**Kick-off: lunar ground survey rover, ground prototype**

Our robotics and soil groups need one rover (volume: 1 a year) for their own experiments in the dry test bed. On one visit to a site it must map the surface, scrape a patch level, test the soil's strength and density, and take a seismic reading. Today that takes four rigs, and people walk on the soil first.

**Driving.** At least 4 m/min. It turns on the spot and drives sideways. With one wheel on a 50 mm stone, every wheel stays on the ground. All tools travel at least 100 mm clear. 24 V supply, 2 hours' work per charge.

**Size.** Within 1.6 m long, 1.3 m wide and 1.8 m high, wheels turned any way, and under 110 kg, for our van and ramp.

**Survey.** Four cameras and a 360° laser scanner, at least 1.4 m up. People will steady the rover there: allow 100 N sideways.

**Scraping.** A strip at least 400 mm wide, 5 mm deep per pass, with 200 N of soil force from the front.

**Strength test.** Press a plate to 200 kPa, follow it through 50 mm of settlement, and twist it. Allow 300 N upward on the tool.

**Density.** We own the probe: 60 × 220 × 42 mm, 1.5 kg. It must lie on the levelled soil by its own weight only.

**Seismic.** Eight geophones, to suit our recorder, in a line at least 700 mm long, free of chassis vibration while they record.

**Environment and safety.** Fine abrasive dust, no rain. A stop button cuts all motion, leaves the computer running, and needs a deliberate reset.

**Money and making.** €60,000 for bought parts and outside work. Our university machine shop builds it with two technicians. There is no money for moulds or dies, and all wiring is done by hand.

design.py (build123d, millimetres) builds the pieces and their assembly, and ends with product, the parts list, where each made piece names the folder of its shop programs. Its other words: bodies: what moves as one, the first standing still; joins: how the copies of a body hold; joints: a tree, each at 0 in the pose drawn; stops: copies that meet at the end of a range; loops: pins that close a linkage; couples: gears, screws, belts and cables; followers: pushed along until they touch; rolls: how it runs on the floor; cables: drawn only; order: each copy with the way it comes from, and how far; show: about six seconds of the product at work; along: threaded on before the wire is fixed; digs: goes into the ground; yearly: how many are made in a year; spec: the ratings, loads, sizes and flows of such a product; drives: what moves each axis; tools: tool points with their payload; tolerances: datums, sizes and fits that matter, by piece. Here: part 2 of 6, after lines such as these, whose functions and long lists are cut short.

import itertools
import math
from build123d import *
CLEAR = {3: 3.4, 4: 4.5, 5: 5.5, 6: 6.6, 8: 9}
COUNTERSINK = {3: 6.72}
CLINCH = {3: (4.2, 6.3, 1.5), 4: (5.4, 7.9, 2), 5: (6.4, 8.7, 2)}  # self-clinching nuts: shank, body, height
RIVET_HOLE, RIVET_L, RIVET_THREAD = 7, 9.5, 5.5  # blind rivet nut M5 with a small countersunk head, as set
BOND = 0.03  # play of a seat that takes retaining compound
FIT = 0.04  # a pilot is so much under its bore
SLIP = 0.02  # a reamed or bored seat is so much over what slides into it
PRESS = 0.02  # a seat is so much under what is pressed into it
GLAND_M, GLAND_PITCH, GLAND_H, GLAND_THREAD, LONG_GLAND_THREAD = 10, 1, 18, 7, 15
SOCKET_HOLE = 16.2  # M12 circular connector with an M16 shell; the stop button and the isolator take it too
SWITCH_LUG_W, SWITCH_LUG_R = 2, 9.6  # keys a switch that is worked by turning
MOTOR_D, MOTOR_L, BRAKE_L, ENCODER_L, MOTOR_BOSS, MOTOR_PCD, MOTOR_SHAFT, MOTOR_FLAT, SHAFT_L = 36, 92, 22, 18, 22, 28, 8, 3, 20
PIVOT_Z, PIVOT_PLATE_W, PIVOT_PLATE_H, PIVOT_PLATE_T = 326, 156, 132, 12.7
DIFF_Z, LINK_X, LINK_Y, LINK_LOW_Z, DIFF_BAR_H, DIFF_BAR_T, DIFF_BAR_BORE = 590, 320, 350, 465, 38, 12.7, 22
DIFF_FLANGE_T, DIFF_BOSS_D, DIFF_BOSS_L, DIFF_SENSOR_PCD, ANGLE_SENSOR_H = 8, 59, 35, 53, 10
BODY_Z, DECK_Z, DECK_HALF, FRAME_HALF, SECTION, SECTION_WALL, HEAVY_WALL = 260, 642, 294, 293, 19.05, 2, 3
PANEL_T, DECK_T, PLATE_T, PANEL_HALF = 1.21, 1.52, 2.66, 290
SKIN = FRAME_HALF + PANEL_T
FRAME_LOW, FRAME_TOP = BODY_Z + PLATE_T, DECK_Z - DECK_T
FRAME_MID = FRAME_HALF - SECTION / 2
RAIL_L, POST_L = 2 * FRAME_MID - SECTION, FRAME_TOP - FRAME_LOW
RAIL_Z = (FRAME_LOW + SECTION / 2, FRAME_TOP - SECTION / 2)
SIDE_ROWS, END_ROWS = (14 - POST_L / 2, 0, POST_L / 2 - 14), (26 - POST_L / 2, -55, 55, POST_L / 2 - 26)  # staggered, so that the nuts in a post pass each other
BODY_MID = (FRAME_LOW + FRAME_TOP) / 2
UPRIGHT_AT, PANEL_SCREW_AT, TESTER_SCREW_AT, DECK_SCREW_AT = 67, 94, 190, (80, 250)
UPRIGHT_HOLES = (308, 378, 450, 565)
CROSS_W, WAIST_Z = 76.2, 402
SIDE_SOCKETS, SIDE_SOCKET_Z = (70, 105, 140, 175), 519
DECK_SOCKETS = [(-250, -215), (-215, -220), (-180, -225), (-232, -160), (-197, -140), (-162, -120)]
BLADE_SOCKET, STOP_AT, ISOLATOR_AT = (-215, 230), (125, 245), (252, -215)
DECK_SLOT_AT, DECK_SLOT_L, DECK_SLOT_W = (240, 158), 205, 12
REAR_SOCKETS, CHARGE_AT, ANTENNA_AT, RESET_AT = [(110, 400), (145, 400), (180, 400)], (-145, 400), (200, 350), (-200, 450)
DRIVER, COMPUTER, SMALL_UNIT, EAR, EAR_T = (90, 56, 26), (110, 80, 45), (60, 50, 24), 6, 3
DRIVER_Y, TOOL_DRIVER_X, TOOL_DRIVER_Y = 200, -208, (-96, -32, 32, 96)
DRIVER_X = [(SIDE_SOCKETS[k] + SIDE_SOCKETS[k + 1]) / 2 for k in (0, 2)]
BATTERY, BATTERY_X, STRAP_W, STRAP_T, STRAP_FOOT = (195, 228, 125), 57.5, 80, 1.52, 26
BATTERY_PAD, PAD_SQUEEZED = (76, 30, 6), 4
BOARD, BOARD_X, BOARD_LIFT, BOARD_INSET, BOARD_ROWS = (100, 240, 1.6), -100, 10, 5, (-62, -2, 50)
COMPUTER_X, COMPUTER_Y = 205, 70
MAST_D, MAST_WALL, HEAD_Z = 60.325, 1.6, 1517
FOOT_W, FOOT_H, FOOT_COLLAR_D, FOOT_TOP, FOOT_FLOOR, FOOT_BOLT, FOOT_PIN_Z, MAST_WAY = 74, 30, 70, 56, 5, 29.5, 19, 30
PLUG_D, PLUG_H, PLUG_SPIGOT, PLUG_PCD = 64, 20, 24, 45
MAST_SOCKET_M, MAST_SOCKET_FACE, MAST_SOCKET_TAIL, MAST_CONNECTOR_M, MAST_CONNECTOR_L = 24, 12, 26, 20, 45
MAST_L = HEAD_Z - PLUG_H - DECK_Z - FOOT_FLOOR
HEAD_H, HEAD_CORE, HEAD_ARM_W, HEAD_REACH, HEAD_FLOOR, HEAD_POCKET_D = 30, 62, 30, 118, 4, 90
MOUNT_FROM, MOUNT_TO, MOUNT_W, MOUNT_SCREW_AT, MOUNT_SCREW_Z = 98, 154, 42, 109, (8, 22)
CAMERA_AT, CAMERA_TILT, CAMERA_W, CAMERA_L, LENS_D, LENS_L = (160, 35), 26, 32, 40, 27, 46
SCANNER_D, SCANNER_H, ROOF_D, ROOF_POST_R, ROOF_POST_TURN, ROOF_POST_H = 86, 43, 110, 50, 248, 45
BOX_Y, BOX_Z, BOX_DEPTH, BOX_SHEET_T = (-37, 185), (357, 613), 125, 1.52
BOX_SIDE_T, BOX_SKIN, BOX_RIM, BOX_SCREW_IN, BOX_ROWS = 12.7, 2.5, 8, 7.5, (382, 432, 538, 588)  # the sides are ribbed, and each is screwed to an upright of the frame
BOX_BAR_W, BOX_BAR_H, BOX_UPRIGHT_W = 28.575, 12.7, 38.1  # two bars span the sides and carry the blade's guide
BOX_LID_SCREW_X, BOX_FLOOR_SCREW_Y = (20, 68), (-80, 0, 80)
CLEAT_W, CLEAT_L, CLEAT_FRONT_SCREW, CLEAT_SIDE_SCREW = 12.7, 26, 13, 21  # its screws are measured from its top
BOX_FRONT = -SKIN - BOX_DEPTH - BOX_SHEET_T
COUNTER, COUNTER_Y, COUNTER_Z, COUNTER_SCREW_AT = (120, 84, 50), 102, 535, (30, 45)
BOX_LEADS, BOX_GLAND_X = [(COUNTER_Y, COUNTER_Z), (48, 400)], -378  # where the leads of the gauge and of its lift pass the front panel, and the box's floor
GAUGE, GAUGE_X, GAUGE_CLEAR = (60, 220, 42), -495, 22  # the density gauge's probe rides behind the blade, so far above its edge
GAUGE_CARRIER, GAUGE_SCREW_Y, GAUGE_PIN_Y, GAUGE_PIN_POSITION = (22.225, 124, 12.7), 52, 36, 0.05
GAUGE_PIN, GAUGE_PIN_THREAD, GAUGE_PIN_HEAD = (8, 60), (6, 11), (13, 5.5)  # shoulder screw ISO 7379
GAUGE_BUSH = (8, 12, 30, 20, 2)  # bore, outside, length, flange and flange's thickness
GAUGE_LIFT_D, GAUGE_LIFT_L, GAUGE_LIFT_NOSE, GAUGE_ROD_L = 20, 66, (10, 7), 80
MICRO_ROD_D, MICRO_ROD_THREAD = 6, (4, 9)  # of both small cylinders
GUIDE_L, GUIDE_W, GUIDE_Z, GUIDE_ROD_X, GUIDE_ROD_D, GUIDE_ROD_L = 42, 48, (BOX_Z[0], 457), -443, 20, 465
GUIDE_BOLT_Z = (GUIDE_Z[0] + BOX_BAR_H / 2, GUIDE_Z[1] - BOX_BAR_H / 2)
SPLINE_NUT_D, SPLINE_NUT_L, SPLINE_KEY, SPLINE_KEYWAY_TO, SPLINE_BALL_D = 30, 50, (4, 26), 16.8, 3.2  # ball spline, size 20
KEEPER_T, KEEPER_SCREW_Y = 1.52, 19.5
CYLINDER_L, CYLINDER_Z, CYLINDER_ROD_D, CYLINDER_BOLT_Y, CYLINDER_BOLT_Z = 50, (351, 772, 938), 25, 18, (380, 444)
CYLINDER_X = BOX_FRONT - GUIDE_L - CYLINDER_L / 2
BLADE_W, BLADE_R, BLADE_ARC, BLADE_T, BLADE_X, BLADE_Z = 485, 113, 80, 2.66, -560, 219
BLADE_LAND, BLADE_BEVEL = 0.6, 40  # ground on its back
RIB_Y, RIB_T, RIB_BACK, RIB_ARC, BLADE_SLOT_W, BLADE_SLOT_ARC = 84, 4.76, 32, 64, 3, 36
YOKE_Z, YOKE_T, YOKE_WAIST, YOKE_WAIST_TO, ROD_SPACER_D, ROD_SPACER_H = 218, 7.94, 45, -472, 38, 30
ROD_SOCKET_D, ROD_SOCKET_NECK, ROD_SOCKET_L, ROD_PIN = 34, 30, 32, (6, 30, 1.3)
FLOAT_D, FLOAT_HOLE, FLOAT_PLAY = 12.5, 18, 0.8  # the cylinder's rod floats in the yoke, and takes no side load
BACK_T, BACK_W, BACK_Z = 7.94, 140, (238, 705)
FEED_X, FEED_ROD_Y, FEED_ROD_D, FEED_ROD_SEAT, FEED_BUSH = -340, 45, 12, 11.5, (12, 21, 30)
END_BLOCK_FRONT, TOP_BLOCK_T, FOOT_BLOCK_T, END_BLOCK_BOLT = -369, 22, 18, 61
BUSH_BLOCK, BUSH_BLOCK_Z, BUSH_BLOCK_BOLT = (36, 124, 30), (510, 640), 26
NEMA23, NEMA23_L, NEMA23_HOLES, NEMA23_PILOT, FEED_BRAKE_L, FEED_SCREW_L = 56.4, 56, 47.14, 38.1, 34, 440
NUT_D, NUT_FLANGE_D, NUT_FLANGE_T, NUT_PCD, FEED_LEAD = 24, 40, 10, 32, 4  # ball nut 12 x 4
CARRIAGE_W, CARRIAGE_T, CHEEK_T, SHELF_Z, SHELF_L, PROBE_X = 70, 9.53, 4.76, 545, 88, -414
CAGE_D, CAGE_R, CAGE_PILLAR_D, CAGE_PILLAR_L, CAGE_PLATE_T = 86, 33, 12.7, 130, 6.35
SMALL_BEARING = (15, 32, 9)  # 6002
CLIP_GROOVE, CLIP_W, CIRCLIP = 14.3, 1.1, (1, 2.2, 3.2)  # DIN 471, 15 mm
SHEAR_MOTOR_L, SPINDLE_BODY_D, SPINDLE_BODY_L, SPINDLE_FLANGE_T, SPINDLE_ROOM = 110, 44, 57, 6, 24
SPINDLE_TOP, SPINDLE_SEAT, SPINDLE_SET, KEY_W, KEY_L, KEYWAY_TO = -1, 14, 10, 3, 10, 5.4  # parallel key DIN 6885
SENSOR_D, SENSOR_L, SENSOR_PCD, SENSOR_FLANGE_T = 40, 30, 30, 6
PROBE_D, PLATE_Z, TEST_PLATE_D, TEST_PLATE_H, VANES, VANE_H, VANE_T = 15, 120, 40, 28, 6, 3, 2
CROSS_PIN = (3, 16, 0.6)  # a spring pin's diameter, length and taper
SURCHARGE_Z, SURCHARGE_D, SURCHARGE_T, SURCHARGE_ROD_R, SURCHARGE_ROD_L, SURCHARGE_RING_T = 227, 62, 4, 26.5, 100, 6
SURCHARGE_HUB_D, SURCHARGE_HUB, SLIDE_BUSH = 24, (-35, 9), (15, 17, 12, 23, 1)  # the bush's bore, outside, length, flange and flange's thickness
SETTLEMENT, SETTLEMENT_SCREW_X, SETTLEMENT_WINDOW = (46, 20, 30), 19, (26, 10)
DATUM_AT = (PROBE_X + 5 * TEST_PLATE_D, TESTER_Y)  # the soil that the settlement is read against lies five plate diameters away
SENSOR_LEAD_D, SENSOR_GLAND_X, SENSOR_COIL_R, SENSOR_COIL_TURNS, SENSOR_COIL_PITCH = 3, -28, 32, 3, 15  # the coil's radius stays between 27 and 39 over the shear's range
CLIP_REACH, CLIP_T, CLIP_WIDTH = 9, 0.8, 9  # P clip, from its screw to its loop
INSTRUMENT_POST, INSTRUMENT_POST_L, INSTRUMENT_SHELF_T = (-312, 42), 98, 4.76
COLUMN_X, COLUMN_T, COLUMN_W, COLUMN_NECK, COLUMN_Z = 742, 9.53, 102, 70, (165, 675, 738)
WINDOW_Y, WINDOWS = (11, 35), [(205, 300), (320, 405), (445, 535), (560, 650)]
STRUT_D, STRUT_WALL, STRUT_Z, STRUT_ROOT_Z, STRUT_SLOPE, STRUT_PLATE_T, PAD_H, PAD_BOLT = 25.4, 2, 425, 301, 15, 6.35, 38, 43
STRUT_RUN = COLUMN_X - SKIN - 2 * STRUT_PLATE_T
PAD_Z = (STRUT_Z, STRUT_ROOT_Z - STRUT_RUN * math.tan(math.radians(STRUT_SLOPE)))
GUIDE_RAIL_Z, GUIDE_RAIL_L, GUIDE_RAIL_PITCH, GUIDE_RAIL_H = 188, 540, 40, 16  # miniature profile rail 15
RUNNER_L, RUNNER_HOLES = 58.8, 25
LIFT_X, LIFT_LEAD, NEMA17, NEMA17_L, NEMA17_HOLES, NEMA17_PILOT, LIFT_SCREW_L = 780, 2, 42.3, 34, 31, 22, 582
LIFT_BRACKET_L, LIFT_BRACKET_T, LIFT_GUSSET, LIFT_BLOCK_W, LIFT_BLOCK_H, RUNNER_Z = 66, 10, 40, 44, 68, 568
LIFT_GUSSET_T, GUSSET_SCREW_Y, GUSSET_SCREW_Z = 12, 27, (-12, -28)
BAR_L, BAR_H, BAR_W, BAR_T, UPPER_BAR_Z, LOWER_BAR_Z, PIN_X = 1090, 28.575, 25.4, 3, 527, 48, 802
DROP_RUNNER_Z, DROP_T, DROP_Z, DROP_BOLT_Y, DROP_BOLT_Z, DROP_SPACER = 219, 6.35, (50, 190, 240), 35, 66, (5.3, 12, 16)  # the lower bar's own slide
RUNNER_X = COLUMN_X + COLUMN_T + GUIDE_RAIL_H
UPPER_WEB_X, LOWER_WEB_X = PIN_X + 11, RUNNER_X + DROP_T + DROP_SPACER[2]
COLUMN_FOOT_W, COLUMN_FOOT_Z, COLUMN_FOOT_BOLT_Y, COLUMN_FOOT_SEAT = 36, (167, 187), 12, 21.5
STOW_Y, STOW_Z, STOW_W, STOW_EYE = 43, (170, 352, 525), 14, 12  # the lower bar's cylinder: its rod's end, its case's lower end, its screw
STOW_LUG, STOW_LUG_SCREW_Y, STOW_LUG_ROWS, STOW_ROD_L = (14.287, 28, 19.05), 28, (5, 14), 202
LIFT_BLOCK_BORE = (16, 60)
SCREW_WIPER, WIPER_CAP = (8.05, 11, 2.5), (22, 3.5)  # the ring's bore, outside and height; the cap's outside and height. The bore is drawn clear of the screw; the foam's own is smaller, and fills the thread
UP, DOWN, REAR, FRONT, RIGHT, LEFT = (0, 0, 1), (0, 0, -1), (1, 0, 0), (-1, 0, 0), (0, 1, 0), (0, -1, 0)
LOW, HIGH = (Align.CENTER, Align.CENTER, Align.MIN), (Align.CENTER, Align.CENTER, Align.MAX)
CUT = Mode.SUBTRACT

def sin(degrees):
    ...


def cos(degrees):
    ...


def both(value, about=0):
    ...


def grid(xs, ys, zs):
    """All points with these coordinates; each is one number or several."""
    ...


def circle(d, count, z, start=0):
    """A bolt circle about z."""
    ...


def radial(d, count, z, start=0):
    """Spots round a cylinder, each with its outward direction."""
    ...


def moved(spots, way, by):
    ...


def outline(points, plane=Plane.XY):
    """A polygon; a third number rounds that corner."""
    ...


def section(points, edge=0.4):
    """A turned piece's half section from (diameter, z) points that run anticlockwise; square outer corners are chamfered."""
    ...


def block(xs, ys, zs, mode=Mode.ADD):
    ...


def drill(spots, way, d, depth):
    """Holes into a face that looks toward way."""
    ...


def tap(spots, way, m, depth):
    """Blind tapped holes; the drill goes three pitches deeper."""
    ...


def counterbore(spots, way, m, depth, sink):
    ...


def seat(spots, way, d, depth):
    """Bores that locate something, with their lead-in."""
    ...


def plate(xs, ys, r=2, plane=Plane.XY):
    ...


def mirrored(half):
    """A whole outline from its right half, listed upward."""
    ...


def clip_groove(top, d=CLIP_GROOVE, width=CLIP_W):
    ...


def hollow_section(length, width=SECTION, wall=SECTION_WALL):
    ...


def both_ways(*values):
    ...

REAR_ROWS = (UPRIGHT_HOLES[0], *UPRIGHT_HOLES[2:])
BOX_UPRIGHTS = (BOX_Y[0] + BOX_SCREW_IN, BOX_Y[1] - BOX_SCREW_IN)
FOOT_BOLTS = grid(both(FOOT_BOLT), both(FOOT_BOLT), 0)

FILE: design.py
def make_mast_bearer():
    with BuildPart() as part:
        hollow_section(RAIL_L, CROSS_W, HEAVY_WALL)
        seat(moved(FOOT_BOLTS, UP, SECTION / 2), UP, RIVET_HOLE, HEAVY_WALL)
        drill([(0, 0, SECTION / 2)], UP, MAST_SOCKET_M + 0.5, SECTION)
    return part.part


PANEL_HEIGHT = (FRAME_LOW + 1 - BODY_MID, FRAME_TOP - 1 - BODY_MID)
RAIL_SCREWS = grid(both(PANEL_SCREW_AT), [z - BODY_MID for z in RAIL_Z], PANEL_T)
SIDE_SCREWS, END_SCREWS = (grid(both(FRAME_MID), rows, PANEL_T) + RAIL_SCREWS for rows in (SIDE_ROWS, END_ROWS))
FRONT_SCREWS = [p for p in END_SCREWS if p[0] != PANEL_SCREW_AT]  # the tester's screws take the other two holes
LID_SCREWS = grid(both_ways(*DECK_SCREW_AT), both(FRAME_MID), 0) + grid(both(FRAME_MID), both_ways(*DECK_SCREW_AT), 0)


def panel_holes(spots, d):
    """Holes at (along the panel, height above the floor)."""
    drill([(u, z - BODY_MID, PANEL_T) for u, z in spots], UP, d, PANEL_T)


def make_side_panel():
    with BuildPart() as part:
        extrude(plate(both(PANEL_HALF), PANEL_HEIGHT), PANEL_T, dir=UP)
        extrude(plate(both(PIVOT_PLATE_W / 2 + 1), both(PIVOT_PLATE_H / 2 + 1, PIVOT_Z - BODY_MID)), PANEL_T, dir=UP, mode=CUT)
        drill(SIDE_SCREWS, UP, CLEAR[5], PANEL_T)
        panel_holes([(x, SIDE_SOCKET_Z) for x in both_ways(*SIDE_SOCKETS)], SOCKET_HOLE)
    return part.part


def make_front_panel():
    with BuildPart() as part:
        extrude(plate(both(PANEL_HALF), PANEL_HEIGHT), PANEL_T, dir=UP)
        drill(END_SCREWS, UP, CLEAR[5], PANEL_T)
        panel_holes([(TESTER_SCREW_AT, z) for z in RAIL_Z] + [(-y, z) for y in BOX_UPRIGHTS for z in BOX_ROWS], CLEAR[5])
        panel_holes([(-y, z) for y, z in BOX_LEADS], GLAND_M + 0.3)
    return part.part


def make_rear_panel():
    with BuildPart() as part:
        extrude(plate(both(PANEL_HALF), PANEL_HEIGHT), PANEL_T, dir=UP)
        drill(END_SCREWS, UP, CLEAR[5], PANEL_T)
        panel_holes([(y, z) for y in both(UPRIGHT_AT) for z in (*REAR_ROWS, RAIL_Z[1])], CLEAR[5])
        panel_holes([(0, DIFF_Z)], DIFF_BOSS_D + 2)
        panel_holes([*REAR_SOCKETS, CHARGE_AT, ANTENNA_AT, RESET_AT], SOCKET_HOLE)
    return part.part


def make_deck():
    with BuildPart() as part:
        extrude(plate(both(DECK_HALF), both(DECK_HALF), 3), DECK_T, dir=UP)
        drill(LID_SCREWS + FOOT_BOLTS, DOWN, CLEAR[5], DECK_T)
        drill([(0, 0, 0)], DOWN, MAST_WAY, DECK_T)
        drill([(*p, 0) for p in (*DECK_SOCKETS, BLADE_SOCKET, STOP_AT, ISOLATOR_AT)], DOWN, SOCKET_HOLE, DECK_T)
        for x, y in (STOP_AT, ISOLATOR_AT):  # notches for the switches' lugs
            block((x, x + SWITCH_LUG_R + 0.2), both(SWITCH_LUG_W / 2 + 0.1, y), (0, DECK_T), CUT)
        with BuildSketch():
            with Locations(DECK_SLOT_AT):
                SlotOverall(DECK_SLOT_L, DECK_SLOT_W, rotation=90)
        extrude(amount=DECK_T, mode=CUT)
    return part.part


ALONG_Y = Rot(0, 0, 90)
UNITS = ([("Motor driver", DRIVER, Pos(end * x, side * DRIVER_Y) * ALONG_Y) for side in (-1, 1) for end in (-1, 1) for x in DRIVER_X]
         + [("Motor driver", DRIVER, Pos(TOOL_DRIVER_X, y)) for y in TOOL_DRIVER_Y]
         + [("Computer", COMPUTER, Pos(COMPUTER_X, -COMPUTER_Y) * ALONG_Y), ("Seismic recorder", COMPUTER, Pos(COMPUTER_X, COMPUTER_Y) * ALONG_Y),
            ("Inertial sensor", SMALL_UNIT, Pos(0, -DRIVER_Y) * ALONG_Y), ("Network radio", SMALL_UNIT, Pos(0, DRIVER_Y) * ALONG_Y)])
UNIT_SCREWS = [tuple((place * Pos(x, 0)).position) for _, size, place in UNITS for x in both(size[0] / 2 + EAR)]
STRAP_SCREWS = grid(both(STRAP_W / 2 - 12), both(BATTERY[1] / 2 + STRAP_FOOT - 9), 0)
BOARD_HOLES = grid(both(BOARD[0] / 2 - BOARD_INSET), (*both(BOARD[1] / 2 - BOARD_INSET), *BOARD_ROWS), 0)
FLOOR_NUTS = {3: moved(BOARD_HOLES, REAR, BOARD_X), 4: UNIT_SCREWS, 5: moved(STRAP_SCREWS, REAR, BATTERY_X)}
SETTLEMENT_FEET = grid(both(SETTLEMENT_SCREW_X), 0, 0)


def make_floor():
    with BuildPart() as part:
        extrude(plate(both(FRAME_HALF), both(FRAME_HALF), 3), PLATE_T, dir=UP)
        drill(LID_SCREWS, DOWN, CLEAR[5], PLATE_T)
        for m, spots in FLOOR_NUTS.items():
            drill(spots, DOWN, CLINCH[m][0], PLATE_T)
        drill(moved(SETTLEMENT_FEET, DATUM_AT, 1), DOWN, CLEAR[3], PLATE_T)
        with BuildSketch():  # the settlement sensor looks through here, and its face shuts the slot
            with Locations(DATUM_AT):
                SlotOverall(*SETTLEMENT_WINDOW)
        extrude(amount=PLATE_T, mode=CUT)
    return part.part


def bent_strip(corners, t, plane):
    """The section of a sheet of thickness t whose one face runs through the corners; it lies to the left, and its inner radii are t."""
    points, near, far = [Vector(*p) for p in corners], [], []
    for k, here in enumerate(points):
        ways = [(b - a).normalized() for a, b in zip(points[max(k - 1, 0):k + 1], points[max(k - 1, 0) + 1:k + 2])]
        beside = here + sum((Vector(-w.Y, w.X) for w in ways), Vector()) * t
        radii = [(), ()] if len(ways) == 1 else [(2 * t,), (t,)] if ways[0].cross(ways[1]).Z > 0 else [(t,), (2 * t,)]
        near.append((here.X, here.Y, *radii[0]))
        far.append((beside.X, beside.Y, *radii[1]))
    return outline(near + far[::-1], plane)


STRAP_HALF, STRAP_HIGH = BATTERY[1] / 2 + 1, BATTERY[2] + PAD_SQUEEZED


def make_battery_strap():
    tip = BATTERY[1] / 2 + STRAP_FOOT
    with BuildPart() as part:
        extrude(bent_strip([(-tip, 0), (-STRAP_HALF, 0), (-STRAP_HALF, STRAP_HIGH), (STRAP_HALF, STRAP_HIGH), (STRAP_HALF, 0), (tip, 0)], STRAP_T, Plane.YZ), STRAP_W / 2, both=True)
        drill(STRAP_SCREWS, DOWN, CLEAR[5], STRAP_T)
    return part.part


def make_power_board():
    with BuildPart() as part:
        Box(*BOARD, align=LOW)
        drill(BOARD_HOLES, DOWN, 3.2, BOARD[2])
    return part.part


# ---------------------------------------------------------------- mast and head


def make_mast_foot():
    with BuildPart() as part:
        extrude(plate(both(FOOT_W / 2), both(FOOT_W / 2), 10), FOOT_H, dir=UP)
        Cylinder(FOOT_COLLAR_D / 2, FOOT_TOP, align=LOW)
        seat([(0, 0, FOOT_TOP)], UP, MAST_D + 0.2, FOOT_TOP - FOOT_FLOOR)
        drill([(0, 0, 0)], DOWN, MAST_WAY, FOOT_FLOOR)
        drill(FOOT_BOLTS, DOWN, CLEAR[5], FOOT_H)
        for spot, way in radial(FOOT_W, 4, FOOT_PIN_Z):
            drill([spot], way, 4, 9)
    return part.part


def make_mast():
    with BuildPart() as part:
        Cylinder(MAST_D / 2, MAST_L, align=LOW)
        Cylinder(MAST_D / 2 - MAST_WALL, MAST_L, align=LOW, mode=CUT)
        for z in (FOOT_PIN_Z - FOOT_FLOOR, MAST_L - PLUG_SPIGOT / 2):
            for spot, way in radial(MAST_D + 1, 4, z):
                drill([spot], way, CLEAR[4], 4)
    return part.part


def make_mast_plug():
    spigot = MAST_D - 2 * MAST_WALL - 0.3
    with BuildPart() as part:
        revolve(section([(MAST_WAY, -PLUG_SPIGOT), (spigot, -PLUG_SPIGOT), (spigot, 0), (PLUG_D, 0), (PLUG_D, PLUG_H), (MAST_WAY, PLUG_H)]), Axis.Z)
        tap(circle(PLUG_PCD, 4, PLUG_H, 45), UP, 5, 10)
        for spot, way in radial(spigot, 4, -PLUG_SPIGOT / 2):
            drill([spot], way, 4, 15)
    return part.part


ROOF_POSTS = circle(2 * ROOF_POST_R, 4, 0, ROOF_POST_TURN)
SCANNER_SCREWS = circle(60, 4, 0, ROOF_POST_TURN)
CAMERA = Pos(CAMERA_AT[0], 0, CAMERA_AT[1]) * Rot(0, CAMERA_TILT, 0)
CAMERA_SCREWS = grid(-20, both(9), -CAMERA_W / 2)
MOUNT_FLOOR = 5


def make_head_frame():
    arm = HEAD_ARM_W / 2
    quarter = [(HEAD_CORE, -arm, 7), (HEAD_REACH, -arm), (HEAD_REACH, arm), (HEAD_CORE, arm, 7), (HEAD_CORE, 32), (32, HEAD_CORE)]
    with BuildPart() as part:
        extrude(outline([(x * cos(a) - y * sin(a), x * sin(a) + y * cos(a), *r) for a in range(0, 360, 90) for x, y, *r in quarter]), HEAD_H, dir=UP)
        with BuildSketch(Plane.XY.offset(HEAD_FLOOR)):  # cable troughs
            Circle(HEAD_POCKET_D / 2)
            for a in (0, 90):
                SlotOverall(2 * (MOUNT_FROM + 2), 20, rotation=a)
        extrude(amount=HEAD_H, mode=CUT)
        drill([(0, 0, 0)], DOWN, MAST_WAY, HEAD_FLOOR)
        drill(circle(PLUG_PCD, 4, 0, 45), DOWN, CLEAR[5], HEAD_FLOOR)
        tap(moved(ROOF_POSTS, UP, HEAD_H), UP, 4, 9.5)
        for a in range(0, 360, 90):
            for side, z in itertools.product((-1, 1), MOUNT_SCREW_Z):
                way = (-side * sin(a), side * cos(a), 0)
                tap(moved([(MOUNT_SCREW_AT * cos(a), MOUNT_SCREW_AT * sin(a), z)], way, arm), way, 4, 11.2)
    return part.part


def make_camera_mount():
    top = CAMERA * Pos(0, 0, -CAMERA_W / 2)
    normal = tuple(Plane(top).z_dir)
    with BuildPart() as part:
        block((MOUNT_FROM, MOUNT_TO), both(MOUNT_W / 2), (-2, HEAD_H + 10))
        fillet(part.edges().filter_by(Axis.Z), 3)
        split(bisect_by=Plane(top), keep=Keep.BOTTOM)
        block((0, HEAD_REACH), both(HEAD_ARM_W / 2 + 0.3), (-2, 2 * HEAD_H), CUT)  # the fork that takes the frame's arm
        drill(grid(MOUNT_SCREW_AT, MOUNT_W / 2, MOUNT_SCREW_Z), RIGHT, CLEAR[4], MOUNT_W)
        spots = [tuple((CAMERA * Pos(p)).position) for p in CAMERA_SCREWS]
        drill(spots, normal, CLEAR[3], MOUNT_FLOOR)
        drill(moved(spots, normal, -MOUNT_FLOOR), normal, 7, 2 * HEAD_H)
    return part.part


def make_scanner_roof():
    with BuildPart() as part:
        Cylinder(ROOF_D / 2, PLATE_T, align=LOW)
        drill(ROOF_POSTS + SCANNER_SCREWS, DOWN, CLEAR[4], PLATE_T)
        drill([(0, 0, 0)], DOWN, 12, PLATE_T)  # for the scanner's lead
    return part.part


# ---------------------------------------------------------------- gauge box and blade

BOX_MID = (sum(BOX_Y) / 2, sum(BOX_Z) / 2)
BOX_HALF = ((BOX_Y[1] - BOX_Y[0]) / 2, (BOX_Z[1] - BOX_Z[0]) / 2)
BOX_RIB_L = BOX_DEPTH - BOX_BAR_W
BOX_RIBS = sorted(both_ways(*[z - BOX_MID[1] for z in GUIDE_BOLT_Z]))  # a rib behind each bar; one piece serves either side, turned over
CLEAT_X, CLEAT_Y = CLEAT_W / 2, BOX_HALF[0] - BOX_SKIN - CLEAT_W / 2
CLEAT_ROWS = (CLEAT_SIDE_SCREW - BOX_HALF[1], 0, BOX_HALF[1] - CLEAT_SIDE_SCREW)
CLEAT_TOPS = [z + CLEAT_SIDE_SCREW for z in CLEAT_ROWS]


def on_box(ys, zs, x=0):
    """Spots in the box, whose origin is the middle of its front plate's inner face."""
    return [(x, y - BOX_MID[0], z - BOX_MID[1]) for _, y, z in grid(0, ys, zs)]


BOX_SCREWS = on_box(BOX_UPRIGHTS, GUIDE_BOLT_Z)
COUNTER_SCREWS = on_box(both(COUNTER_SCREW_AT[0], COUNTER_Y), both(COUNTER_SCREW_AT[1], COUNTER_Z))
GUIDE_BOLTS = on_box(both(CYLINDER_BOLT_Y), GUIDE_BOLT_Z)
CLEAT_FRONT_SCREWS = grid(0, both(CLEAT_Y), [z - CLEAT_FRONT_SCREW for z in CLEAT_TOPS])
CLEAT_TOP_SCREWS = grid(CLEAT_X, both(CLEAT_Y), 0)
RIB_SCREWS = grid([BOX_DEPTH - x for x in BOX_LID_SCREW_X], both(BOX_HALF[0] - BOX_SCREW_IN), 0)
BOX_FLOOR_SCREWS = RIB_SCREWS + grid(BOX_BAR_W / 2, BOX_FLOOR_SCREW_Y, 0)
BOX_GLANDS = [(BOX_GLAND_X + SKIN + BOX_DEPTH, y - BOX_MID[0], 0) for y, _ in BOX_LEADS]


def make_box_side():  # x runs forward from the body, and z inward
    h, rib = BOX_HALF[1], BOX_BAR_H / 2
    with BuildPart() as part:
        block((0, BOX_DEPTH), both(h), (0, BOX_SKIN))
        block((0, BOX_RIB_L), both(h), (0, BOX_SIDE_T))
        for low, high in zip(BOX_RIBS, BOX_RIBS[1:]):  # open to the front, for the driver
            extrude(plate((BOX_RIM, BOX_DEPTH), (low + rib, high - rib), 7, Plane.XY.offset(BOX_SKIN)), BOX_SIDE_T, dir=UP, mode=CUT)
        drill(grid(0, [z - BOX_MID[1] for z in BOX_ROWS], BOX_SCREW_IN), FRONT, CLEAR[5], BOX_RIM)
        tap(grid(BOX_RIB_L, BOX_RIBS, BOX_SCREW_IN), REAR, 6, 17)
        for side in (-1, 1):
            drill(grid(BOX_LID_SCREW_X, side * h, BOX_SCREW_IN), (0, side, 0), 4, BOX_BAR_H)
        drill(grid(BOX_DEPTH - CLEAT_X, CLEAT_ROWS, 0), DOWN, CLEAR[3], BOX_SKIN)
    return part.part


def make_box_bar():
    with BuildPart() as part:
        block((0, BOX_BAR_W), both(BOX_HALF[0] - BOX_SKIN - 0.1), both(BOX_BAR_H / 2))
        drill(sorted({(0, y, 0) for _, y, _ in BOX_SCREWS + GUIDE_BOLTS}), FRONT, CLEAR[6], BOX_BAR_W)
        drill(grid(BOX_BAR_W / 2, BOX_FLOOR_SCREW_Y, -BOX_BAR_H / 2), DOWN, 4, BOX_BAR_H)
    return part.part


def make_box_cleat():  # joins front, side and cover in a corner
    with BuildPart() as part:
        Box(CLEAT_W, CLEAT_W, CLEAT_L, align=HIGH)
        drill([(-CLEAT_W / 2, 0, -CLEAT_FRONT_SCREW)], FRONT, 3, CLEAT_W)
        drill([(0, -CLEAT_W / 2, -CLEAT_SIDE_SCREW)], LEFT, 3, CLEAT_W)
        tap([(0, 0, 0)], UP, 3, 6)
    return part.part


def make_box_plate():
    w, h = BOX_HALF
    with BuildPart() as part:
        extrude(plate(both(w), both(h), 1, Plane.YZ), BOX_SHEET_T, dir=FRONT)
        drill(BOX_SCREWS + GUIDE_BOLTS, REAR, CLEAR[6], BOX_SHEET_T)
        drill(COUNTER_SCREWS, REAR, CLEAR[4], BOX_SHEET_T)
        drill(CLEAT_FRONT_SCREWS, REAR, CLEAR[3], BOX_SHEET_T)
    return part.part


def box_lid():
    """Cover and floor brace the sides against each other."""
    extrude(plate((-BOX_SHEET_T, BOX_DEPTH - 0.5), both(BOX_HALF[0]), 1), PANEL_T, dir=UP)


def make_box_cover():
    with BuildPart() as part:
        box_lid()
        drill(RIB_SCREWS, DOWN, CLEAR[4], PANEL_T)
        drill(CLEAT_TOP_SCREWS, DOWN, CLEAR[3], PANEL_T)
    return part.part


def make_box_floor():
    with BuildPart() as part:
        box_lid()
        drill(BOX_FLOOR_SCREWS, DOWN, CLEAR[4], PANEL_T)
        drill(BOX_GLANDS, DOWN, GLAND_M + 0.3, PANEL_T)
    return part.part


GUIDE_H, GUIDE_FACES = GUIDE_Z[1] - GUIDE_Z[0], (BOX_FRONT - GUIDE_L - GUIDE_ROD_X, BOX_FRONT - GUIDE_ROD_X)
KEEPER_SCREWS = grid(0, both(KEEPER_SCREW_Y), 0)


def make_guide_block():
    front, back = GUIDE_FACES
    with BuildPart() as part:
        block(GUIDE_FACES, both(GUIDE_W / 2), (0, GUIDE_H))
        seat([(0, 0, GUIDE_H)], UP, SPLINE_NUT_D + SLIP, GUIDE_H)
        block((0, SPLINE_KEYWAY_TO), both(SPLINE_KEY[0] / 2), (0, GUIDE_H), CUT)
        tap(grid(front, both(CYLINDER_BOLT_Y), [z - GUIDE_Z[0] for z in CYLINDER_BOLT_Z]), FRONT, 5, 10.5)
        tap(grid(back, both(CYLINDER_BOLT_Y), [z - GUIDE_Z[0] for z in GUIDE_BOLT_Z]), REAR, 6, 11.5)
        tap(KEEPER_SCREWS, DOWN, 3, 5.5)
        tap(moved(KEEPER_SCREWS, UP, GUIDE_H), UP, 3, 5.5)
    return part.part


def make_nut_keeper():  # shuts the spline's nuts in at each end of the block
    with BuildPart() as part:
        extrude(plate(both(-GUIDE_FACES[0] - 0.5), both(GUIDE_W / 2 - 0.5)), KEEPER_T, dir=UP)
        drill([(0, 0, 0)], DOWN, GUIDE_ROD_D + 2, KEEPER_T)
        drill(KEEPER_SCREWS, DOWN, CLEAR[3], KEEPER_T)
    return part.part


def blade_point(radius, angle):
    """On a circle about the blade's centre of curvature, as (x, z) from the deepest point of its face."""
    return (radius * cos(angle) - BLADE_R, radius * sin(angle))


BLADE_EDGE = blade_point(BLADE_R + BLADE_LAND, -BLADE_ARC / 2)
GAUGE_Z = BLADE_Z + BLADE_EDGE[1] + GAUGE_CLEAR


def make_blade():
    (x, z), relief = BLADE_EDGE, 90 - BLADE_ARC / 2 - BLADE_BEVEL
    with BuildPart() as part:
        with BuildSketch(Plane.XZ):
            with BuildLine():
                for r in (BLADE_R, BLADE_R + BLADE_T):
                    CenterArc((-BLADE_R, 0), r, -BLADE_ARC / 2, BLADE_ARC)
                for a in both(BLADE_ARC / 2):
                    Line(blade_point(BLADE_R, a), blade_point(BLADE_R + BLADE_T, a))
            make_face()
        extrude(amount=BLADE_W / 2, both=True)
        extrude(outline([(x - 5 * cos(relief), z - 5 * sin(relief)), (x + 5, z - 5), (x + 5 * cos(relief), z + 5 * sin(relief))], Plane.XZ), BLADE_W / 2, both=True, mode=CUT)
        for y in both(RIB_Y):  # the ribs are welded through these slots
            ends = [blade_point(2 * BLADE_R, a) for a in both(BLADE_SLOT_ARC / 2)]
            extrude(outline([blade_point(0, 0), *ends], Plane.XZ.offset(y)), BLADE_SLOT_W / 2, both=True, mode=CUT)
    return part.part


def make_blade_rib():
    low, high = (blade_point(BLADE_R + BLADE_T, a) for a in both(RIB_ARC / 2))
    with BuildPart() as part:
        with BuildSketch(Plane.XZ):
            with BuildLine():
                CenterArc((-BLADE_R, 0), BLADE_R + BLADE_T, -RIB_ARC / 2, RIB_ARC)
                Polyline(low, (low[0] + 10, low[1]), (RIB_BACK, -12), (RIB_BACK, 20), (high[0] + 28, high[1]), high)
            make_face()
        extrude(amount=RIB_T / 2, both=True)
    return part.part


RIB_GAP = RIB_Y - RIB_T / 2

TIE_AT, TIE_W = (-2, 52), 12
CARRIER_X = GAUGE_X - GAUGE[0] / 2 - GAUGE_CARRIER[0] / 2
CARRIER_Z = YOKE_Z + YOKE_T + GAUGE_BUSH[4] - GAUGE_BUSH[2] - GAUGE_CARRIER[2]
GAUGE_PINS = grid(0, both(GAUGE_PIN_Y), 0)


def make_blade_tie():
    with BuildPart() as part:
        Box(TIE_W, 2 * RIB_GAP, RIB_T, align=LOW)
    return part.part


def make_blade_yoke():
    front, back, rod, waist, carrier = (x - CYLINDER_X for x in (BLADE_X + 9, BLADE_X + RIB_BACK, GUIDE_ROD_X, YOKE_WAIST_TO, CARRIER_X))
    tail = ROD_SOCKET_D / 2 + 5
    half = [(front, RIB_GAP), (back, RIB_GAP), (back + 6, YOKE_WAIST, 6), (waist, YOKE_WAIST, 6), (rod - 12, tail, 10), (rod + tail, tail, 6)]
    with BuildPart() as part:
        extrude(outline(half + [(x, -y, *r) for x, y, *r in reversed(half)]), YOKE_T, dir=UP)
        drill([(0, 0, 0)], DOWN, FLOAT_HOLE, YOKE_T)
        drill([(rod, 0, 0)], DOWN, ROD_SOCKET_NECK + 0.3, YOKE_T)
        seat(moved(GAUGE_PINS, (carrier, 0, YOKE_T), 1), UP, GAUGE_BUSH[1], YOKE_T)  # for the gauge's guides and its lift
        drill([(carrier, 0, 0)], DOWN, GAUGE_LIFT_NOSE[0], YOKE_T)
    return part.part


def make_gauge_carrier():
    length, _, height = GAUGE_CARRIER
    with BuildPart() as part:
        Box(*GAUGE_CARRIER, align=LOW)
        drill(GAUGE_PINS, DOWN, GAUGE_PIN_THREAD[0], height)
        drill([(0, 0, 0)], DOWN, MICRO_ROD_D + 1, height)
        drill(grid(-length / 2, both(GAUGE_SCREW_Y), height / 2), FRONT, CLEAR[5], length)
    return part.part


def make_rod_socket():  # welded into the yoke
    with BuildPart() as part:
        revolve(section([(0, -ROD_SOCKET_L), (ROD_SOCKET_D, -ROD_SOCKET_L), (ROD_SOCKET_D, 0), (ROD_SOCKET_NECK, 0), (ROD_SOCKET_NECK, YOKE_T), (0, YOKE_T)]), Axis.Z)
        seat([(0, 0, YOKE_T)], UP, GUIDE_ROD_D + SLIP, YOKE_T + ROD_SOCKET_L)
        drill([(0, ROD_SOCKET_D / 2, -ROD_SOCKET_L / 2)], RIGHT, ROD_PIN[0], ROD_SOCKET_D)
    return part.part


def make_rod_spacer():
    end = -YOKE_T - FLOAT_PLAY
    with BuildPart() as part:
        revolve(section([(CLEAR[8], end), (FLOAT_D, end), (FLOAT_D, 0), (ROD_SPACER_D, 0), (ROD_SPACER_D, ROD_SPACER_H - 8), (CYLINDER_ROD_D + 3, ROD_SPACER_H), (CLEAR[8], ROD_SPACER_H)], 0.3), Axis.Z)
    return part.part


# ---------------------------------------------------------------- load and shear tester

BACK_FACE = -SKIN - BACK_T
END_BLOCK = (END_BLOCK_FRONT - FEED_X, BACK_FACE - FEED_X)
END_BLOCK_SINK = END_BLOCK[1] - END_BLOCK[0] - 52
BACK_SCREWS = grid(-BACK_T, both((TESTER_SCREW_AT - PANEL_SCREW_AT) / 2), [z - BACK_Z[0] for z in RAIL_Z])
NEMA23_SCREWS = grid(both(NEMA23_HOLES / 2), both(NEMA23_HOLES / 2), 0)
NUT_SCREWS = circle(NUT_PCD, 4, 0, 45)
CARRIAGE_H = BUSH_BLOCK_Z[1] + BUSH_BLOCK[2] - BUSH_BLOCK_Z[0]
CARRIAGE_X = FEED_X - BUSH_BLOCK[0] / 2
SHELF_BACK = CARRIAGE_X - CARRIAGE_T - PROBE_X
CARRIAGE_SCREWS = grid(-CARRIAGE_T, both(BUSH_BLOCK_BOLT), [z + BUSH_BLOCK[2] / 2 - BUSH_BLOCK_Z[0] for z in BUSH_BLOCK_Z])
CHEEK_ROWS, CHEEK_SHELF_SCREWS = (28, 92), (12, 40)
CAGE_SCREWS = circle(2 * CAGE_R, 4, 0, 45)
CLIP_SCREW = (SHELF_BACK - SHELF_L, CLIP_REACH, CARRIAGE_T / 2)
INSTRUMENT_POSTS = grid(INSTRUMENT_POST[0] - FEED_X, both(INSTRUMENT_POST[1]), 0)


def make_tester_back():
    height = BACK_Z[1] - BACK_Z[0]
    with BuildPart() as part:
        extrude(plate(both(BACK_W / 2), (0, height), 2, Plane.YZ), BACK_T, dir=FRONT)
        for zs in ((55, 205), (220, 370)):
            extrude(plate(both(50), zs, 8, Plane.YZ), BACK_T, dir=FRONT, mode=CUT)
        drill(BACK_SCREWS, FRONT, CLEAR[5], BACK_T)
        drill(grid(0, both(END_BLOCK_BOLT), (FOOT_BLOCK_T / 2, height - TOP_BLOCK_T / 2)), REAR, 5, BACK_T)
    return part.part


def end_block(thickness):
    extrude(plate(END_BLOCK, both(BACK_W / 2)), thickness, dir=UP)
    counterbore(grid(END_BLOCK[0], both(END_BLOCK_BOLT), thickness / 2), FRONT, 5, END_BLOCK[1] - END_BLOCK[0], END_BLOCK_SINK)


def make_tester_top_block():
    with BuildPart() as part:
        end_block(TOP_BLOCK_T)
        seat(grid(0, both(FEED_ROD_Y), 0), DOWN, FEED_ROD_D - 2 * PRESS, FEED_ROD_SEAT)
        seat([(0, 0, TOP_BLOCK_T)], UP, NEMA23_PILOT + 0.1, TOP_BLOCK_T)
        tap(moved(NEMA23_SCREWS, UP, TOP_BLOCK_T), UP, 4, 9.5)
        drill(INSTRUMENT_POSTS, DOWN, CLEAR[4], TOP_BLOCK_T)
    return part.part


def make_tester_foot_block():
    with BuildPart() as part:
        end_block(FOOT_BLOCK_T)
        seat(grid(0, both(FEED_ROD_Y), FOOT_BLOCK_T), UP, FEED_ROD_D, FEED_ROD_SEAT)
        seat([(0, 0, FOOT_BLOCK_T)], UP, 10, FOOT_BLOCK_T)
        extrude(plate((13, END_BLOCK[1] - 6), both(FEED_ROD_Y), 7), FOOT_BLOCK_T, dir=UP, mode=CUT)
    return part.part


def make_bush_block():
    length, width, height = BUSH_BLOCK
    with BuildPart() as part:
        extrude(plate(both(length / 2), both(width / 2), 3), height, dir=UP)
        seat(grid(0, both(FEED_ROD_Y), 0), DOWN, FEED_BUSH[1] + BOND, height)
        seat([(0, 0, 0)], DOWN, NUT_D + 0.1, height)
        tap(NUT_SCREWS, DOWN, 4, 8)
        tap(grid(-length / 2, both(BUSH_BLOCK_BOLT), height / 2), FRONT, 5, 12)
    return part.part


def make_carriage_plate():
    with BuildPart() as part:
        extrude(plate(both(CARRIAGE_W / 2), (0, CARRIAGE_H), 2, Plane.YZ), CARRIAGE_T, dir=FRONT)
        drill(CARRIAGE_SCREWS, FRONT, CLEAR[5], CARRIAGE_T)
        for side in (-1, 1):
            tap(grid(-CARRIAGE_T / 2, side * CARRIAGE_W / 2, CHEEK_ROWS), (0, side, 0), 4, 9)
    return part.part


SHELF_UP = SHELF_Z - BUSH_BLOCK_Z[0]
CHEEK_SCREWS = grid(-CARRIAGE_T / 2, 0, CHEEK_ROWS) + grid([-CARRIAGE_T - x for x in CHEEK_SHELF_SCREWS], 0, SHELF_UP + CARRIAGE_T / 2)


def make_carriage_cheek():
    with BuildPart() as part:
        extrude(outline([(0, 16, 2), (0, 106, 2), (-12, 106, 2), (-60, SHELF_UP + CARRIAGE_T + 3, 2), (-60, SHELF_UP - 3, 2), (-16, 16, 2)], Plane.XZ), CHEEK_T / 2, both=True)
        drill(moved(CHEEK_SCREWS, RIGHT, CHEEK_T / 2), RIGHT, CLEAR[4], CHEEK_T)
    return part.part


def make_carriage_shelf():
    with BuildPart() as part:
        extrude(plate((SHELF_BACK - SHELF_L, SHELF_BACK), both(CARRIAGE_W / 2)), CARRIAGE_T, dir=UP)
        drill(CAGE_SCREWS, DOWN, CLEAR[4], CARRIAGE_T)
        drill([(0, 0, 0)], DOWN, 18, CARRIAGE_T)
        tap([CLIP_SCREW], FRONT, 4, 9)
        for side in (-1, 1):
            tap(grid([SHELF_BACK - x for x in CHEEK_SHELF_SCREWS], side * CARRIAGE_W / 2, CARRIAGE_T / 2), (0, side, 0), 4, 9)
    return part.part


def pillar(d, length, m):
    revolve(section([(0, 0), (d, 0), (d, length), (0, length)]), Axis.Z)
    tap([(0, 0, 0)], DOWN, m, 12)
    tap([(0, 0, length)], UP, m, 12)


def make_cage_pillar():
    with BuildPart() as part:
        pillar(CAGE_PILLAR_D, CAGE_PILLAR_L, 4)
    return part.part


def make_shelf_pillar():
    with BuildPart() as part:
        pillar(CAGE_PILLAR_D, INSTRUMENT_POST_L, 4)
    return part.part


def make_cage_plate():
    with BuildPart() as part:
        Cylinder(CAGE_D / 2, CAGE_PLATE_T, align=LOW)
        drill([(0, 0, 0)], DOWN, MOTOR_BOSS + 0.3, CAGE_PLATE_T)
        drill(circle(MOTOR_PCD, 4, 0, 45), DOWN, CLEAR[3], CAGE_PLATE_T)
        drill(CAGE_SCREWS, DOWN, CLEAR[4], CAGE_PLATE_T)
        drill([(SENSOR_GLAND_X, 0, 0)], DOWN, GLAND_M, CAGE_PLATE_T)
    return part.part


def make_spindle_housing():
    outside, width = SMALL_BEARING[1] - PRESS, SMALL_BEARING[2]
    end, upper, room = -SPINDLE_BODY_L, -SPINDLE_ROOM - width, 35
    with BuildPart() as part:
        revolve(section([(outside, end), (SPINDLE_BODY_D, end), (SPINDLE_BODY_D, -SPINDLE_FLANGE_T), (CAGE_D, -SPINDLE_FLANGE_T), (CAGE_D, 0), (room, 0), (room, -SPINDLE_ROOM),
                         (outside, -SPINDLE_ROOM), (outside, upper), (outside - 4, upper), (outside - 4, end + width), (outside, end + width)]), Axis.Z)
        drill(CAGE_SCREWS, UP, CLEAR[4], SPINDLE_FLANGE_T)
        drill([(SENSOR_GLAND_X, 0, 0)], UP, GLAND_M + 0.5, SPINDLE_FLANGE_T)
        drill([(0, -SPINDLE_BODY_D / 2, -SPINDLE_SET)], LEFT, 6.5, 8)  # for the key to the set screw
    return part.part


SENSOR_SCREWS = circle(SENSOR_PCD, 4, 0, 45)
SPINDLE_END = -SPINDLE_BODY_L - 5 - SENSOR_FLANGE_T
CAGE_Z = SHELF_Z - CAGE_PILLAR_L - CAGE_PLATE_T
PROBE_TOP = CAGE_Z + SPINDLE_END - SENSOR_L
PROBE_L, PROBE_TIP_D, PROBE_TIP_L = PROBE_TOP - PLATE_Z - TEST_PLATE_H + 14, 10, 14
SURCHARGE_ENDS = (SURCHARGE_Z + SURCHARGE_HUB[0] - SLIDE_BUSH[4], SURCHARGE_Z + SURCHARGE_HUB[1] + SLIDE_BUSH[4])
SURCHARGE_RISE = round(PROBE_TOP - SENSOR_FLANGE_T - SURCHARGE_ENDS[1], 2)


def make_spindle():
    d, flange, top = SMALL_BEARING[0] - 0.02, SPINDLE_END + SENSOR_FLANGE_T, SPINDLE_TOP
    with BuildPart() as part:
        revolve(section([(0, SPINDLE_END), (SENSOR_D, SPINDLE_END), (SENSOR_D, flange), (20, flange), (20, -SPINDLE_BODY_L), (d, -SPINDLE_BODY_L), (d, top), (0, top)]), Axis.Z)
        clip_groove(CLIP_W - SPINDLE_ROOM)
        seat([(0, 0, top)], UP, MOTOR_SHAFT, SPINDLE_SEAT)
        drill([(0, 0, SPINDLE_END)], DOWN, 11.5, top - SPINDLE_SEAT - SPINDLE_END)  # room for the broach
        block((0, KEYWAY_TO), both(KEY_W / 2), (top - SPINDLE_SEAT, top), CUT)
        drill([(0, -d / 2, -SPINDLE_SET)], LEFT, 3, 5)
        drill(moved(SENSOR_SCREWS, UP, flange), UP, CLEAR[3], SENSOR_FLANGE_T)
    return part.part


def make_spindle_spacer():
    bore, _, width = SMALL_BEARING
    length = SPINDLE_BODY_L - SPINDLE_ROOM - 2 * width
    with BuildPart() as part:
        revolve(section([(bore + 0.2, 0), (bore + 5, 0), (bore + 5, length), (bore + 0.2, length)]), Axis.Z)
    return part.part


def make_probe_shaft():
    shoulder = PROBE_TIP_L - PROBE_L
    with BuildPart() as part:
        revolve(section([(0, -PROBE_L), (PROBE_TIP_D - FIT, -PROBE_L), (PROBE_TIP_D - FIT, shoulder), (PROBE_D - FIT, shoulder), (PROBE_D - FIT, -SENSOR_FLANGE_T),
                         (SENSOR_D, -SENSOR_FLANGE_T), (SENSOR_D, 0), (0, 0)]), Axis.Z)
        clip_groove(SURCHARGE_ENDS[0] - PROBE_TOP)
        drill(SENSOR_SCREWS, UP, CLEAR[3], SENSOR_FLANGE_T)
        drill([(PROBE_TIP_D / 2, 0, shoulder - PROBE_TIP_L / 2)], REAR, CROSS_PIN[0], PROBE_TIP_D)
    return part.part


def make_test_plate():
    hub, thick = 18, 8
    with BuildPart() as part:
        revolve(section([(0, VANE_H), (TEST_PLATE_D, VANE_H), (TEST_PLATE_D, thick), (hub, thick), (hub, TEST_PLATE_H), (0, TEST_PLATE_H)], 0), Axis.Z)
        with BuildSketch():  # vanes that grip the soil
            with PolarLocations(TEST_PLATE_D / 4 + 3, VANES):
                RectangleRounded(TEST_PLATE_D / 2 - 8, VANE_T, 0.5)
        extrude(amount=VANE_H)
        seat([(0, 0, TEST_PLATE_H)], UP, PROBE_TIP_D, PROBE_TIP_L + 2)
        drill([(hub / 2, 0, TEST_PLATE_H - PROBE_TIP_L / 2)], REAR, CROSS_PIN[0], hub)
    return part.part


SURCHARGE_RODS = circle(2 * SURCHARGE_ROD_R, 3, 0, 150)


def make_surcharge_disc():
    bore, hub, (low, high) = SLIDE_BUSH[1], SURCHARGE_HUB_D, SURCHARGE_HUB
    with BuildPart() as part:
        revolve(section([(bore, low), (hub, low), (hub, 0), (SURCHARGE_D, 0), (SURCHARGE_D, SURCHARGE_T), (hub, SURCHARGE_T), (hub, high), (bore, high)]), Axis.Z)
        with Locations(*moved(SURCHARGE_RODS, UP, SURCHARGE_T)):
            CounterSinkHole(CLEAR[3] / 2, COUNTERSINK[3] / 2, SURCHARGE_T, counter_sink_angle=90)
    return part.part


def make_surcharge_ring():
    with BuildPart() as part:
        revolve(section([(TEST_PLATE_D + 4, 0), (SURCHARGE_D, 0), (SURCHARGE_D, SURCHARGE_RING_T), (TEST_PLATE_D + 4, SURCHARGE_RING_T)]), Axis.Z)
        drill(SURCHARGE_RODS, DOWN, 3, SURCHARGE_RING_T)
    return part.part


# name: size and place on the shelf above the feed motor
INSTRUMENTS = {"Bridge amplifier": ((65, 28, 98), (26, -22)), "Sensor junction box": ((40, 44, 44), (-34, 6)), "Displacement counter": ((30, 30, 128), (10, 14))}
INSTRUMENT_FEET, AMPLIFIER_LEAD_Z = grid(both(9), 0, 0), 55
INSTRUMENT_SCREWS = [(x + dx, y, 0) for _, (x, y) in INSTRUMENTS.values() for dx, _, _ in INSTRUMENT_FEET]


def make_instrument_shelf():
    with BuildPart() as part:
        extrude(plate((-56, 60), both(52), 6), INSTRUMENT_SHELF_T, dir=UP)
        drill(INSTRUMENT_POSTS, DOWN, CLEAR[4], INSTRUMENT_SHELF_T)
        drill(INSTRUMENT_SCREWS, DOWN, CLEAR[3], INSTRUMENT_SHELF_T)
    return part.part


# ---------------------------------------------------------------- seismic array

COLUMN_BACK = COLUMN_X + COLUMN_T
GUIDE_RAIL_HOLES = list(range(10, GUIDE_RAIL_L, GUIDE_RAIL_PITCH))
STRUT_SCREWS = grid(STRUT_PLATE_T, both(UPRIGHT_AT), [z - STRUT_Z for z in UPRIGHT_HOLES[0:3:2]])
LIFT_BRACKET_SCREWS = grid(COLUMN_T / 2, both(20), 0)
NEMA17_SCREWS = grid(both(NEMA17_HOLES / 2), both(NEMA17_HOLES / 2), 0)
GUSSET_SCREWS = grid(0, both(GUSSET_SCREW_Y), GUSSET_SCREW_Z)
COLUMN_FOOT_SCREWS = grid(0, both(COLUMN_FOOT_BOLT_Y), sum(COLUMN_FOOT_Z) / 2)
LIFT_BLOCK = (RUNNER_X - LIFT_X, UPPER_WEB_X - LIFT_X)
LIFT_BLOCK_Z = UPPER_BAR_Z + BAR_T
RUNNER_SCREWS = grid(0, both(RUNNER_HOLES / 2), both(RUNNER_HOLES / 2))
RUNNER_SEAT = 21.5
LIFT_NUT_SCREWS = circle(16, 4, 0, 45)
BAR_SCREW_AT, JUNCTION_SCREW_AT = (15, 16), 20
STOW_AXIS, STOW_LUG_SCREWS = GUIDE_RAIL_H / 2, grid(0, STOW_LUG_SCREW_Y, STOW_LUG_ROWS)
STOW_LUG_Y = COLUMN_W / 2 - STOW_LUG[1] / 2


def make_strut_plate():
    with BuildPart() as part:
        extrude(plate(both(UPRIGHT_AT + 10), (STRUT_ROOT_Z - 24 - STRUT_Z, UPRIGHT_HOLES[2] + 10 - STRUT_Z), 6, Plane.YZ), STRUT_PLATE_T, dir=REAR)
        extrude(plate(both(50), (-92, -32), 8, Plane.YZ), STRUT_PLATE_T, dir=REAR, mode=CUT)
        drill(STRUT_SCREWS, REAR, CLEAR[5], STRUT_PLATE_T)
        drill(grid(0, 0, (0, STRUT_ROOT_Z - STRUT_Z)), FRONT, 7, STRUT_PLATE_T)  # vents of the welded tubes
    return part.part


def make_strut_pad():
    with BuildPart() as part:
        extrude(plate(both(COLUMN_W / 2), both(PAD_H / 2), 4, Plane.YZ), STRUT_PLATE_T, dir=FRONT)
        drill(grid(0, both(PAD_BOLT), 0), REAR, CLEAR[5], STRUT_PLATE_T)
    return part.part


def make_upper_strut():
    with BuildPart() as part:
        with BuildSketch(Plane.YZ):
            Circle(STRUT_D / 2)
            Circle(STRUT_D / 2 - STRUT_WALL, mode=CUT)
        extrude(amount=STRUT_RUN)
    return part.part


def make_lower_strut():
    length, normal = STRUT_RUN / cos(STRUT_SLOPE), (cos(STRUT_SLOPE), 0, sin(STRUT_SLOPE))
    with BuildPart() as part:
        with BuildSketch(Plane.YZ.offset(-STRUT_D)):
            Circle(STRUT_D / 2)
            Circle(STRUT_D / 2 - STRUT_WALL, mode=CUT)
        extrude(amount=length + 2 * STRUT_D)
        split(bisect_by=Plane((0, 0, 0), z_dir=normal), keep=Keep.TOP)
        split(bisect_by=Plane((length, 0, 0), z_dir=normal), keep=Keep.BOTTOM)
    return part.part


def make_column():
    foot, shoulder, top = COLUMN_Z
    with BuildPart() as part:
        extrude(outline(mirrored([(COLUMN_W / 2, 0, 3), (COLUMN_W / 2, shoulder - foot, 3), (COLUMN_NECK / 2, shoulder - foot, 5), (COLUMN_NECK / 2, top - foot)]), Plane.YZ), COLUMN_T, dir=REAR)
        for ys, (low, high) in itertools.product((WINDOW_Y, (-WINDOW_Y[1], -WINDOW_Y[0])), WINDOWS):
            extrude(plate(ys, (low - foot, high - foot), 5, Plane.YZ), COLUMN_T, dir=REAR, mode=CUT)
        drill(grid(0, 0, [GUIDE_RAIL_Z + z - foot for z in GUIDE_RAIL_HOLES]), FRONT, 3, COLUMN_T)
        drill(grid(0, both(PAD_BOLT), [z - foot for z in PAD_Z]), FRONT, 5, COLUMN_T)
        drill(moved([*COLUMN_FOOT_SCREWS, (0, STOW_Y, STOW_Z[2])], DOWN, foot), FRONT, 4, COLUMN_T)
        drill(moved(GUSSET_SCREWS, UP, top - foot), FRONT, CLEAR[3], COLUMN_T)
        tap(moved(LIFT_BRACKET_SCREWS, UP, top - foot), UP, 4, 12)
    return part.part


def make_lift_bracket():
    x, half, rib = LIFT_X - COLUMN_X, COLUMN_NECK / 2, LIFT_GUSSET_T
    with BuildPart() as part:
        block((0, LIFT_BRACKET_L), both(half), (0, LIFT_BRACKET_T))
        for y in (-half, half - rib):
            extrude(outline([(COLUMN_T, 0), (COLUMN_T, -LIFT_GUSSET), (COLUMN_T + 4, -LIFT_GUSSET), (LIFT_BRACKET_L - 8, 0, 8), (LIFT_BRACKET_L, 0), (LIFT_BRACKET_L, 1), (COLUMN_T, 1)], Plane.XZ.offset(-y)), rib, dir=RIGHT)
        seat([(x, 0, LIFT_BRACKET_T)], UP, NEMA17_PILOT + 0.1, LIFT_BRACKET_T)
        drill(moved(NEMA17_SCREWS, REAR, x), DOWN, CLEAR[3], LIFT_BRACKET_T)
        drill(LIFT_BRACKET_SCREWS, DOWN, CLEAR[4], LIFT_BRACKET_T)
        tap(moved(GUSSET_SCREWS, REAR, COLUMN_T), FRONT, 3, 7.5)
    return part.part


def make_lift_block():
    front, back = LIFT_BLOCK
    with BuildPart() as part:
        block(LIFT_BLOCK, both(LIFT_BLOCK_W / 2), (0, LIFT_BLOCK_H))
        drill([(0, 0, LIFT_BLOCK_H)], UP, 10.4, LIFT_BLOCK_H)
        drill([(PIN_X - LIFT_X, 0, 0)], DOWN, *LIFT_BLOCK_BORE)
        seat([(0, 0, 0)], DOWN, SCREW_WIPER[1], SCREW_WIPER[2])
        tap(moved(LIFT_NUT_SCREWS, UP, LIFT_BLOCK_H), UP, 3, 9.5)
        counterbore([(back, y, RUNNER_Z + z - LIFT_BLOCK_Z) for _, y, z in RUNNER_SCREWS], REAR, 3, back - front, back - front - RUNNER_SEAT)
        tap(grid(back, both(BAR_SCREW_AT[0]), BAR_SCREW_AT[1] - BAR_T), REAR, 5, 11)
    return part.part


def make_wiper_cap():  # holds the upper wiper on the lift nut
    (_, room, deep), (d, height) = SCREW_WIPER, WIPER_CAP
    with BuildPart() as part:
        revolve(section([(room, 0), (d, 0), (d, height), (8.6, height), (8.6, deep), (room, deep)], 0.3), Axis.Z)
        drill(moved(LIFT_NUT_SCREWS, UP, height), UP, CLEAR[3], height)
    return part.part


def make_column_foot():  # bears the lift screw's end, and the drop plate rests on it
    front, back, height = COLUMN_BACK - LIFT_X, 8, COLUMN_FOOT_Z[1] - COLUMN_FOOT_Z[0]
    with BuildPart() as part:
        block((front, back), both(COLUMN_FOOT_W / 2), (0, height))
        seat([(0, 0, 0)], DOWN, 10, height)
        counterbore(moved(COLUMN_FOOT_SCREWS, (back, 0, -COLUMN_FOOT_Z[0]), 1), REAR, 4, back - front, back - front - COLUMN_FOOT_SEAT)
    return part.part


def make_drop_plate():  # carries the lower bar below the column's end; its fork passes the foot on the way up
    (low, shoulder, top), crotch, fork = (z - DROP_RUNNER_Z for z in DROP_Z), COLUMN_FOOT_Z[1] - DROP_RUNNER_Z, COLUMN_FOOT_W / 2 + 2.5
    with BuildPart() as part:
        extrude(outline(mirrored([(fork, crotch, 2), (fork, low, 3), (COLUMN_W / 2, low, 3), (COLUMN_W / 2, shoulder, 8), (fork, top, 3)]), Plane.YZ), DROP_T, dir=REAR)
        drill(RUNNER_SCREWS, FRONT, CLEAR[3], DROP_T)
        drill(grid(0, both(DROP_BOLT_Y), DROP_BOLT_Z - DROP_RUNNER_Z), FRONT, 5, DROP_T)
        drill(moved(STOW_LUG_SCREWS, UP, STOW_Z[0] - DROP_RUNNER_Z), FRONT, CLEAR[4], DROP_T)
    return part.part


def make_stow_lug():  # on the drop plate's front; the cylinder's rod passes through it
    deep, width, height = STOW_LUG
    with BuildPart() as part:
        block((-deep, 0), both(width / 2, STOW_LUG_Y), (0, height))
        drill([(-STOW_AXIS, STOW_Y, 0)], DOWN, MICRO_ROD_D + 1, height)
        drill(STOW_LUG_SCREWS, REAR, 4, deep)
    return part.part


def angle_bar():
    """Its corner lies on the y axis, its flange points to +x."""
    extrude(outline([(0, 0), (BAR_W, 0), (BAR_W, BAR_T), (BAR_T, BAR_T), (BAR_T, BAR_H), (0, BAR_H)], Plane.XZ), BAR_L / 2, both=True)
